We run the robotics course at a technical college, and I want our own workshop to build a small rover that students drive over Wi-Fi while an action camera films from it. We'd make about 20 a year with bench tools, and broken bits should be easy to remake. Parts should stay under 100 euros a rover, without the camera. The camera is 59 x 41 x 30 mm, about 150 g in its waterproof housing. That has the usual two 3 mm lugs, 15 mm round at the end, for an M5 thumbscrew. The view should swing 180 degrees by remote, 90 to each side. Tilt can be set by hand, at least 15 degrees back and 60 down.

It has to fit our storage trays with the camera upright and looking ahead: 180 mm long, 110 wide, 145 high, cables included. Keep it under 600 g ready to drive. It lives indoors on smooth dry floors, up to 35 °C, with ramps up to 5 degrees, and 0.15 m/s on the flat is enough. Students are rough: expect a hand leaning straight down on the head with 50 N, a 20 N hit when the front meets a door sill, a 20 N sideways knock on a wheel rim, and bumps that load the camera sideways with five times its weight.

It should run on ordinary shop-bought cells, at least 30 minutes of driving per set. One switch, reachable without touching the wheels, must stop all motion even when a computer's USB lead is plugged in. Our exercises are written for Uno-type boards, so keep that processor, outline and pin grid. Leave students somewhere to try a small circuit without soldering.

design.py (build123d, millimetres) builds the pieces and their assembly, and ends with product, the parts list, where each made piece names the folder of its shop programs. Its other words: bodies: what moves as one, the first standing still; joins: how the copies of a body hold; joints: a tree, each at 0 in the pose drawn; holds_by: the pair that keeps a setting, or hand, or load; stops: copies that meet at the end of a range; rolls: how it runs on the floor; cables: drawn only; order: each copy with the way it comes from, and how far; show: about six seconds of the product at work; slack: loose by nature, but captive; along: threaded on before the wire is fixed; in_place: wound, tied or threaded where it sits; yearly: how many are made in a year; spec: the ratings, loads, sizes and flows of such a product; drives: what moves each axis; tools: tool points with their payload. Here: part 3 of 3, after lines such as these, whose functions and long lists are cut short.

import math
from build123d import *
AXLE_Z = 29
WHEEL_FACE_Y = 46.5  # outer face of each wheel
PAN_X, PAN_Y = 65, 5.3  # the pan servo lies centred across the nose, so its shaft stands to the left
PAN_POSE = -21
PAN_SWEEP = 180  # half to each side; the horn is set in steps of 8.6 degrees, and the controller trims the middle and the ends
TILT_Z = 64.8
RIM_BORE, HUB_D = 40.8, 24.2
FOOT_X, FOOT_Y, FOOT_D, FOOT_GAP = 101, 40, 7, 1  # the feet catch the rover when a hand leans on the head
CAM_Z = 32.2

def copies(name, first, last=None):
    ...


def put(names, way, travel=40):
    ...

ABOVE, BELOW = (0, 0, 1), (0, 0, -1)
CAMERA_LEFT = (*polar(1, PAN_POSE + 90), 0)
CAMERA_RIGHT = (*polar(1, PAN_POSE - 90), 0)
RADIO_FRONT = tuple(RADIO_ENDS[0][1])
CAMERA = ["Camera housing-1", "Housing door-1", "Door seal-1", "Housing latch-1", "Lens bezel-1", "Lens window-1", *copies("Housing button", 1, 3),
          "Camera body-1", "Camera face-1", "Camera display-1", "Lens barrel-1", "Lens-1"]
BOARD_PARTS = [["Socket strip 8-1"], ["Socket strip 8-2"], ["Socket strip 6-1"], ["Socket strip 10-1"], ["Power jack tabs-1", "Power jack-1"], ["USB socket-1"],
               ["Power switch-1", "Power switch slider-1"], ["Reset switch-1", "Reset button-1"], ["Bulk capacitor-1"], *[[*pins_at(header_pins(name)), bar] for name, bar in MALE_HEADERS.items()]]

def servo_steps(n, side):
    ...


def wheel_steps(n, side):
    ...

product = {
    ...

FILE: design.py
    "order": [
        {"put": ["Chassis-1"]},
        put(copies("Insert", 1, 2) + copies("Headed insert", 1, 3), ABOVE, 10),
        put("Battery clamp-1", ABOVE), put(copies("Clamp screw", 1, 2), ABOVE),
        {"group": "controller", "steps": [{"put": ["Controller-1"]}, *[put(part, ABOVE, 15) for part in BOARD_PARTS], put(copies("Breadboard rest", 1, 4), ABOVE, 15)]},
        put("@controller", ABOVE), put(copies("Screw M3x6", 1, 3), ABOVE, 20),
        *servo_steps(1, -1), *servo_steps(2, 1),
        {"group": "nose", "steps": [
            {"put": ["Servo box-1"]}, put("Insert-3", BELOW, 10), put(copies("Lock nut", 9, 10), BELOW, 10),
            put("Ball holder-1", BELOW, 10), put("Screw M3x6-4", BELOW, 25), put("Caster ball-1", BELOW, 15),
            put(["Pan servo-1", "Pan servo output-1"], ABOVE, 25), put("Servo lid-1", ABOVE, 20), put("Ear screw-1", ABOVE, 25),
            put("Lid nut-1", (0, 1, 0), 10), put("Lid screw-1", ABOVE, 25)]},
        put("@nose", BELOW, 10), put(copies("Screw M3x30", 1, 2), ABOVE),
        {"group": "turntable", "steps": [{"put": ["Camera mount-1"]}, put("Cap nut-1", CAMERA_LEFT, 15), put("Pan horn-1", BELOW, 10), put(copies("Disc screw", 1, 2), ABOVE, 25)]},
        put("@turntable", ABOVE, 10), put("Pan horn screw-1", ABOVE, 30),
        *wheel_steps(1, -1), *wheel_steps(2, 1),
        {"group": "battery", "steps": [{"put": ["Battery holder-1", "Battery contacts-1"]}, put(copies("Cell", 1, 4), (0, -1, 0), 15), put(copies("Cell", 5, 8), (0, 1, 0), 15)]},
        put("@battery", ABOVE),
        *[put(plug, ABOVE, 20) for plug in copies("Servo plug", 1, 3) + copies("Jumper socket", 6, 8)],
        put("Breadboard-1", ABOVE, 25),
        *[put(plug, ABOVE, 20) for plug in copies("Jumper pin", 1, 4)],
        {"group": "radio", "steps": [{"put": ["Radio-1"]}, *[put(plug, RADIO_FRONT, 15) for plug in copies("Jumper socket", 1, 5)]]},
        put("@radio", ABOVE), {"put": ["Grey jumper-1"], "in_place": "threaded"}, {"put": ["White jumper-1"], "in_place": "threaded"},
        put(CAMERA, ABOVE, 30), put("Thumbscrew-1", CAMERA_RIGHT, 30),
        put("Power plug-1", (-1, 0, 0), 20),
    ],
    "show": [
        {"move": {"roll": 200, "pan": -PAN_POSE}, "seconds": 1.5},
        {"move": {"tilt": 15}, "seconds": 0.6},  # the tilt has no motor: a hand sets it
        {"move": {"pan": PAN_SWEEP / 2 - PAN_POSE}, "seconds": 1},
        {"move": {"pan": -PAN_SWEEP / 2 - PAN_POSE}, "seconds": 1.6},
        {"move": {"roll": 0, "pan": 0, "tilt": 0}, "seconds": 1.5},
    ],
    "spec": {"grams": 535, "volts": 12, "loads": [
        {"on": "Camera mount-1", "newtons": 50, "way": list(BELOW), "at": [PAN_X, PAN_Y, TILT_Z]},  # a hand leans on the head
        {"on": "Camera housing-1", "newtons": 8, "way": list(CAMERA_LEFT), "at": [PAN_X, PAN_Y, TILT_Z + CAM_Z]},  # five times the camera's weight in a crash
        {"on": "Ball holder-1", "newtons": 20, "way": [-1, 0, 0], "at": [FOOT_X + FOOT_D / 2, FOOT_Y, FOOT_GAP + FOOT_D / 2]},  # a foot hits a sill
        {"on": "Wheel-1", "newtons": 20, "way": [0, 1, 0], "at": [0, -WHEEL_FACE_Y, AXLE_Z - RIM_BORE / 2 - 3]},  # a knock on the rim
    ]},
}
